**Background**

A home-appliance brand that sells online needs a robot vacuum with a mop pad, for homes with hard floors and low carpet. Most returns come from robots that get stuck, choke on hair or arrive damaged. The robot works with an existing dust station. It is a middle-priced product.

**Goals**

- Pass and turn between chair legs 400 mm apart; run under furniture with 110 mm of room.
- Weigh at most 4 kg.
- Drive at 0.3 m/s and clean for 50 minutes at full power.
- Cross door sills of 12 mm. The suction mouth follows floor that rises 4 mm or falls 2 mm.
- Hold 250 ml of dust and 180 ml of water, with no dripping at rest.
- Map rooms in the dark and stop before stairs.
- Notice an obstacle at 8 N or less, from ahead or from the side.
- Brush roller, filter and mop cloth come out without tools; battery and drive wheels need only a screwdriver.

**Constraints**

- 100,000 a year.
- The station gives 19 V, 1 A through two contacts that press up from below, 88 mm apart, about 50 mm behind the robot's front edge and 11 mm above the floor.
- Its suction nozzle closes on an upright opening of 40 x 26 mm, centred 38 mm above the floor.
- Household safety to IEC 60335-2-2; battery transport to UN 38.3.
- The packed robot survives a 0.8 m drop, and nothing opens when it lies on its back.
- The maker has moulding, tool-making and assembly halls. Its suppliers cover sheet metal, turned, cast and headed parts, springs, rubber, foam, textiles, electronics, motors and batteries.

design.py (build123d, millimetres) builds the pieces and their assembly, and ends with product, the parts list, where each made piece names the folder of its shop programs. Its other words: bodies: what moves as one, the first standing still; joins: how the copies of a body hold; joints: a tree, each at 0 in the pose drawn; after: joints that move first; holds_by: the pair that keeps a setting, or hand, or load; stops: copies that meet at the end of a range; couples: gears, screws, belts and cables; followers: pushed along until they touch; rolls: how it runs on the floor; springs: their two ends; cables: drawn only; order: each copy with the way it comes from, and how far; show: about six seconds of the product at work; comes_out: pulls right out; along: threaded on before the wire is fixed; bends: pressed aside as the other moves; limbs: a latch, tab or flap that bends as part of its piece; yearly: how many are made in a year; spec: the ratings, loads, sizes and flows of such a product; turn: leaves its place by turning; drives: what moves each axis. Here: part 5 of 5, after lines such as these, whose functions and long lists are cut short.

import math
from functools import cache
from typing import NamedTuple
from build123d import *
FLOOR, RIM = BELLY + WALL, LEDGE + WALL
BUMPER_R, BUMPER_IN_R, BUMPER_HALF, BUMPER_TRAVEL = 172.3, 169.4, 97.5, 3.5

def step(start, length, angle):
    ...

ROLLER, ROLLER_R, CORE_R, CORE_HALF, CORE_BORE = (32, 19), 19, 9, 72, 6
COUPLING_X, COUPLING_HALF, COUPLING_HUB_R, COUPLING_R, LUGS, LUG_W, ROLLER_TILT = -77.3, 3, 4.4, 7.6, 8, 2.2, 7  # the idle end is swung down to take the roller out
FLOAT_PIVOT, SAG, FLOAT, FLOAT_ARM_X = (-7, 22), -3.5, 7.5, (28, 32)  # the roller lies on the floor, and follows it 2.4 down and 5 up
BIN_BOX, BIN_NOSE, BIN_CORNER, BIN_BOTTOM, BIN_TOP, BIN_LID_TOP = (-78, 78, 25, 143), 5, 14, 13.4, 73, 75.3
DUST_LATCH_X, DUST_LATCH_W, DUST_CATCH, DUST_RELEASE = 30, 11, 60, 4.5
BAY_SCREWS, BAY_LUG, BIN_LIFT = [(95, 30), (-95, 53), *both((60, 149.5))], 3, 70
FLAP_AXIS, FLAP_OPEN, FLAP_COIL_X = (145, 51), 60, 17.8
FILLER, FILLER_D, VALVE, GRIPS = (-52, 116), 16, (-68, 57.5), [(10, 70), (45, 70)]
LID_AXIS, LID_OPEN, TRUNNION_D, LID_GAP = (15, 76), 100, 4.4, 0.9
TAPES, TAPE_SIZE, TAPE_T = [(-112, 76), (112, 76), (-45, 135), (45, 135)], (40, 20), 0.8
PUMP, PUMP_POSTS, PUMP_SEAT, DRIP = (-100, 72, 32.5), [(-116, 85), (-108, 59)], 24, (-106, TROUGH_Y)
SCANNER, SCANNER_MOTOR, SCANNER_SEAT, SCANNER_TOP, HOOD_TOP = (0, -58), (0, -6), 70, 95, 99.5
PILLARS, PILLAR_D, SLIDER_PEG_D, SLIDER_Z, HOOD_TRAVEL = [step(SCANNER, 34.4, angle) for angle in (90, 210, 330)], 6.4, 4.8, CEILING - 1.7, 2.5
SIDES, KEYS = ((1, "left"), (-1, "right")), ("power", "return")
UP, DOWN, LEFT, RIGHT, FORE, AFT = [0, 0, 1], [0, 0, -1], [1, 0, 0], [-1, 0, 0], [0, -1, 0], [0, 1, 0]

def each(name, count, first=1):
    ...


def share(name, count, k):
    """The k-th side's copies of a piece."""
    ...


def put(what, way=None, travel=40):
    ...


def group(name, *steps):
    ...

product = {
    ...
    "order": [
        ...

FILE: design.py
        group("tank lid", put("Tank lid-1"), put("Magnet-1", UP, 10)),
        group("bin", put("Bin-1"), put("@valve", UP, 60), put("O-ring-1", DOWN, 10), put("@tank lid", UP, 10), put("Filler plug-1", UP, 10), put("@flap", AFT, 10), put("Port collar-1", AFT, 15),
              put("Inlet flap-1", UP, 20), put("@filter", UP, 30), put("@dust lid", UP, 20), put("Dust lid pin-1", RIGHT, 15), put("Dust lid pin-2", LEFT, 15)),
        group("port", put("Port duct-1"), put("Port seal-1", FORE, 10), put("Rear receiver-1", UP, 10)),
        group("bay", put("Bin bay-1"), put("Duct lid-1", UP, 10), put("Outlet seal-1", RIGHT, 10), put("Inlet seal-1", UP, 30), put("@port", AFT, 10), put("Bin sensor-1", RIGHT, 10), put("Feed hose-1", DOWN, 10)),
        group("hood slider", put("Hood slider-1"), put("Bumper spring-3", AFT, 20)),
        group("hatch", put("Battery hatch-1"), put(each("Battery pad", 2), UP, 10)),
        group("battery", put("Battery-1"), put("Battery pad-3", RIGHT, 10)),
        group("front board", put("Front board-1"), *[put(f"Key switch-{k}, Key plunger-{k}", UP, 10) for k in (1, 2)]),
        group("top", put("Top shell-1"), put("Trim plate-1", UP, 10), {**put("Lid-1", DOWN, 170), "turn": {"at": [0, *LID_AXIS], "axis": LEFT, "angle": 90}},
              put("Scanner hood-1", UP, 15), put("@hood slider", DOWN, 15), put(each("Hood screw", 3), DOWN, 20), put("Hood switch-1, Hood switch lever-1", DOWN, 15),
              put("Scanner base-1, Scanner head-1", DOWN, 45), put(each("Scanner screw", 4), DOWN, 15),
              put("Buttons-1", DOWN, 25), put("@front board", DOWN, 15), put(each("Front board screw", 2), DOWN, 15), put("Wall sensor-1", DOWN, 15), put("Wall sensor screw-1", DOWN, 15)),
        group("bumper", put("Bumper-1"), put("Bumper window-1", UP, 10)),
        group("mop", put("Mop plate-1"), put("Magnet-2", UP, 10), put(each("Hook tape", len(TAPES)), DOWN, 10), put("Mop cloth-1", DOWN, 10)),
        put("Chassis-1"),
        put(each("Charging pad", 2), DOWN, 15), put("Blank cap-1", DOWN, 15), put(each("Cliff window", 3), DOWN, 15), put(each("Cliff sensor", 3), UP, 20), put("Speaker-1", UP, 20), put("Mop sensor-1", UP, 20),
        put("@caster", DOWN, 50),
        *[put(f"Bumper switch-{k}, Bumper switch lever-{k}", UP, 15) for k in (1, 2)],
        put("Front weight-1", UP), put(each("Weight screw", 2), UP),
        put("@roller unit", UP, 70), put(each("Pivot cap", 2), UP), put(each("Pivot cap screw", 2), UP), put("@pump", UP, 50), put(each("Pump screw", 2), UP),
        *[task for k, (_, name) in enumerate(SIDES, 1) for task in (put(f"@{name} wheel module", DOWN, 80), put(share("Cover screw", 3, k), DOWN, 30))],
        put("@brush drive", UP, 60), put(each("Brush case screw", 2), UP, 45),
        put(each("Fan mount", 3), UP, 45), put("@fan", UP, 60), put(each("Fan mount", 3, 4), UP, 45), put(each("Fan sleeve", 3), UP, 45), put(each("Fan screw", 3), UP, 55),
        put("@bay", UP, 70), put(each("Bay screw", 4), UP), put("@bin", UP, BIN_LIFT),
        put("Main board-1", UP, 25), put(each("Main board screw", 4), UP, 25), put(each("Bumper spring", 2), UP, 20),
        put("@top", UP, 70), put(each("Shell screw", 8), DOWN, 70),
        put("@bumper", FORE, 200), put("Bumper strip-1", DOWN, 20), put(each("Strip screw", 8), DOWN, 20),
        {"put": ["@roller"], "turn": {"at": [COUPLING_X, *ROLLER], "axis": AFT, "angle": ROLLER_TILT},
         "path": [[x, 0, z] for x, z in (step((0, 0), 8, -ROLLER_TILT), (0, -45))]},
        put("@guard", DOWN, 30), put("@side brush", DOWN, 20), put("Brush screw-1", DOWN, 20),
        put("@battery", DOWN, 50), put("@hatch", DOWN, 15), put(each("Hatch screw", 4), DOWN, 15),
        put("@mop", DOWN, 25),
    ],
    "show": [
        {"move": {"power key": 2.5}, "seconds": 0.2},
        {"move": {"power key": 0, "scanner": 720, "fan": 1440, "roller": 720, "side brush": 540, "roll": 220}, "seconds": 2.2, "steady": True},
        {"move": {"bumper": BUMPER_TRAVEL, "hood": HOOD_TRAVEL, "roller housing": FLOAT, "scanner": 900, "fan": 1800, "roller": 900, "side brush": 660}, "seconds": 0.5},
        {"move": {"bumper": 0, "hood": 0, "roller housing": 0, "scanner": 1260, "fan": 2520, "roller": 1260, "side brush": 900, "caster": 180, "roll": 120}, "seconds": 1.2},
        {"move": {"flap": FLAP_OPEN}, "seconds": 0.5},
        {"move": {"flap": 0, "lid": LID_OPEN}, "seconds": 0.9},
        {"move": {"bin": BIN_LIFT}, "seconds": 0.7},
        {"move": {"dust latch": DUST_RELEASE}, "seconds": 0.1},
        {"move": {"dust lid": 60}, "seconds": 0.5},
    ],
    "spec": {"size": [348, 345, HOOD_TOP], "grams": 3300, "volts": 14.4, "watts": 45,
             "flows": [{"of": "water", "bar": 0.2, "in": [VALVE[0], 103, BIN_BOTTOM + 6.6], "out": [*DRIP, FLOOR], "bore": 1.5}]},
}
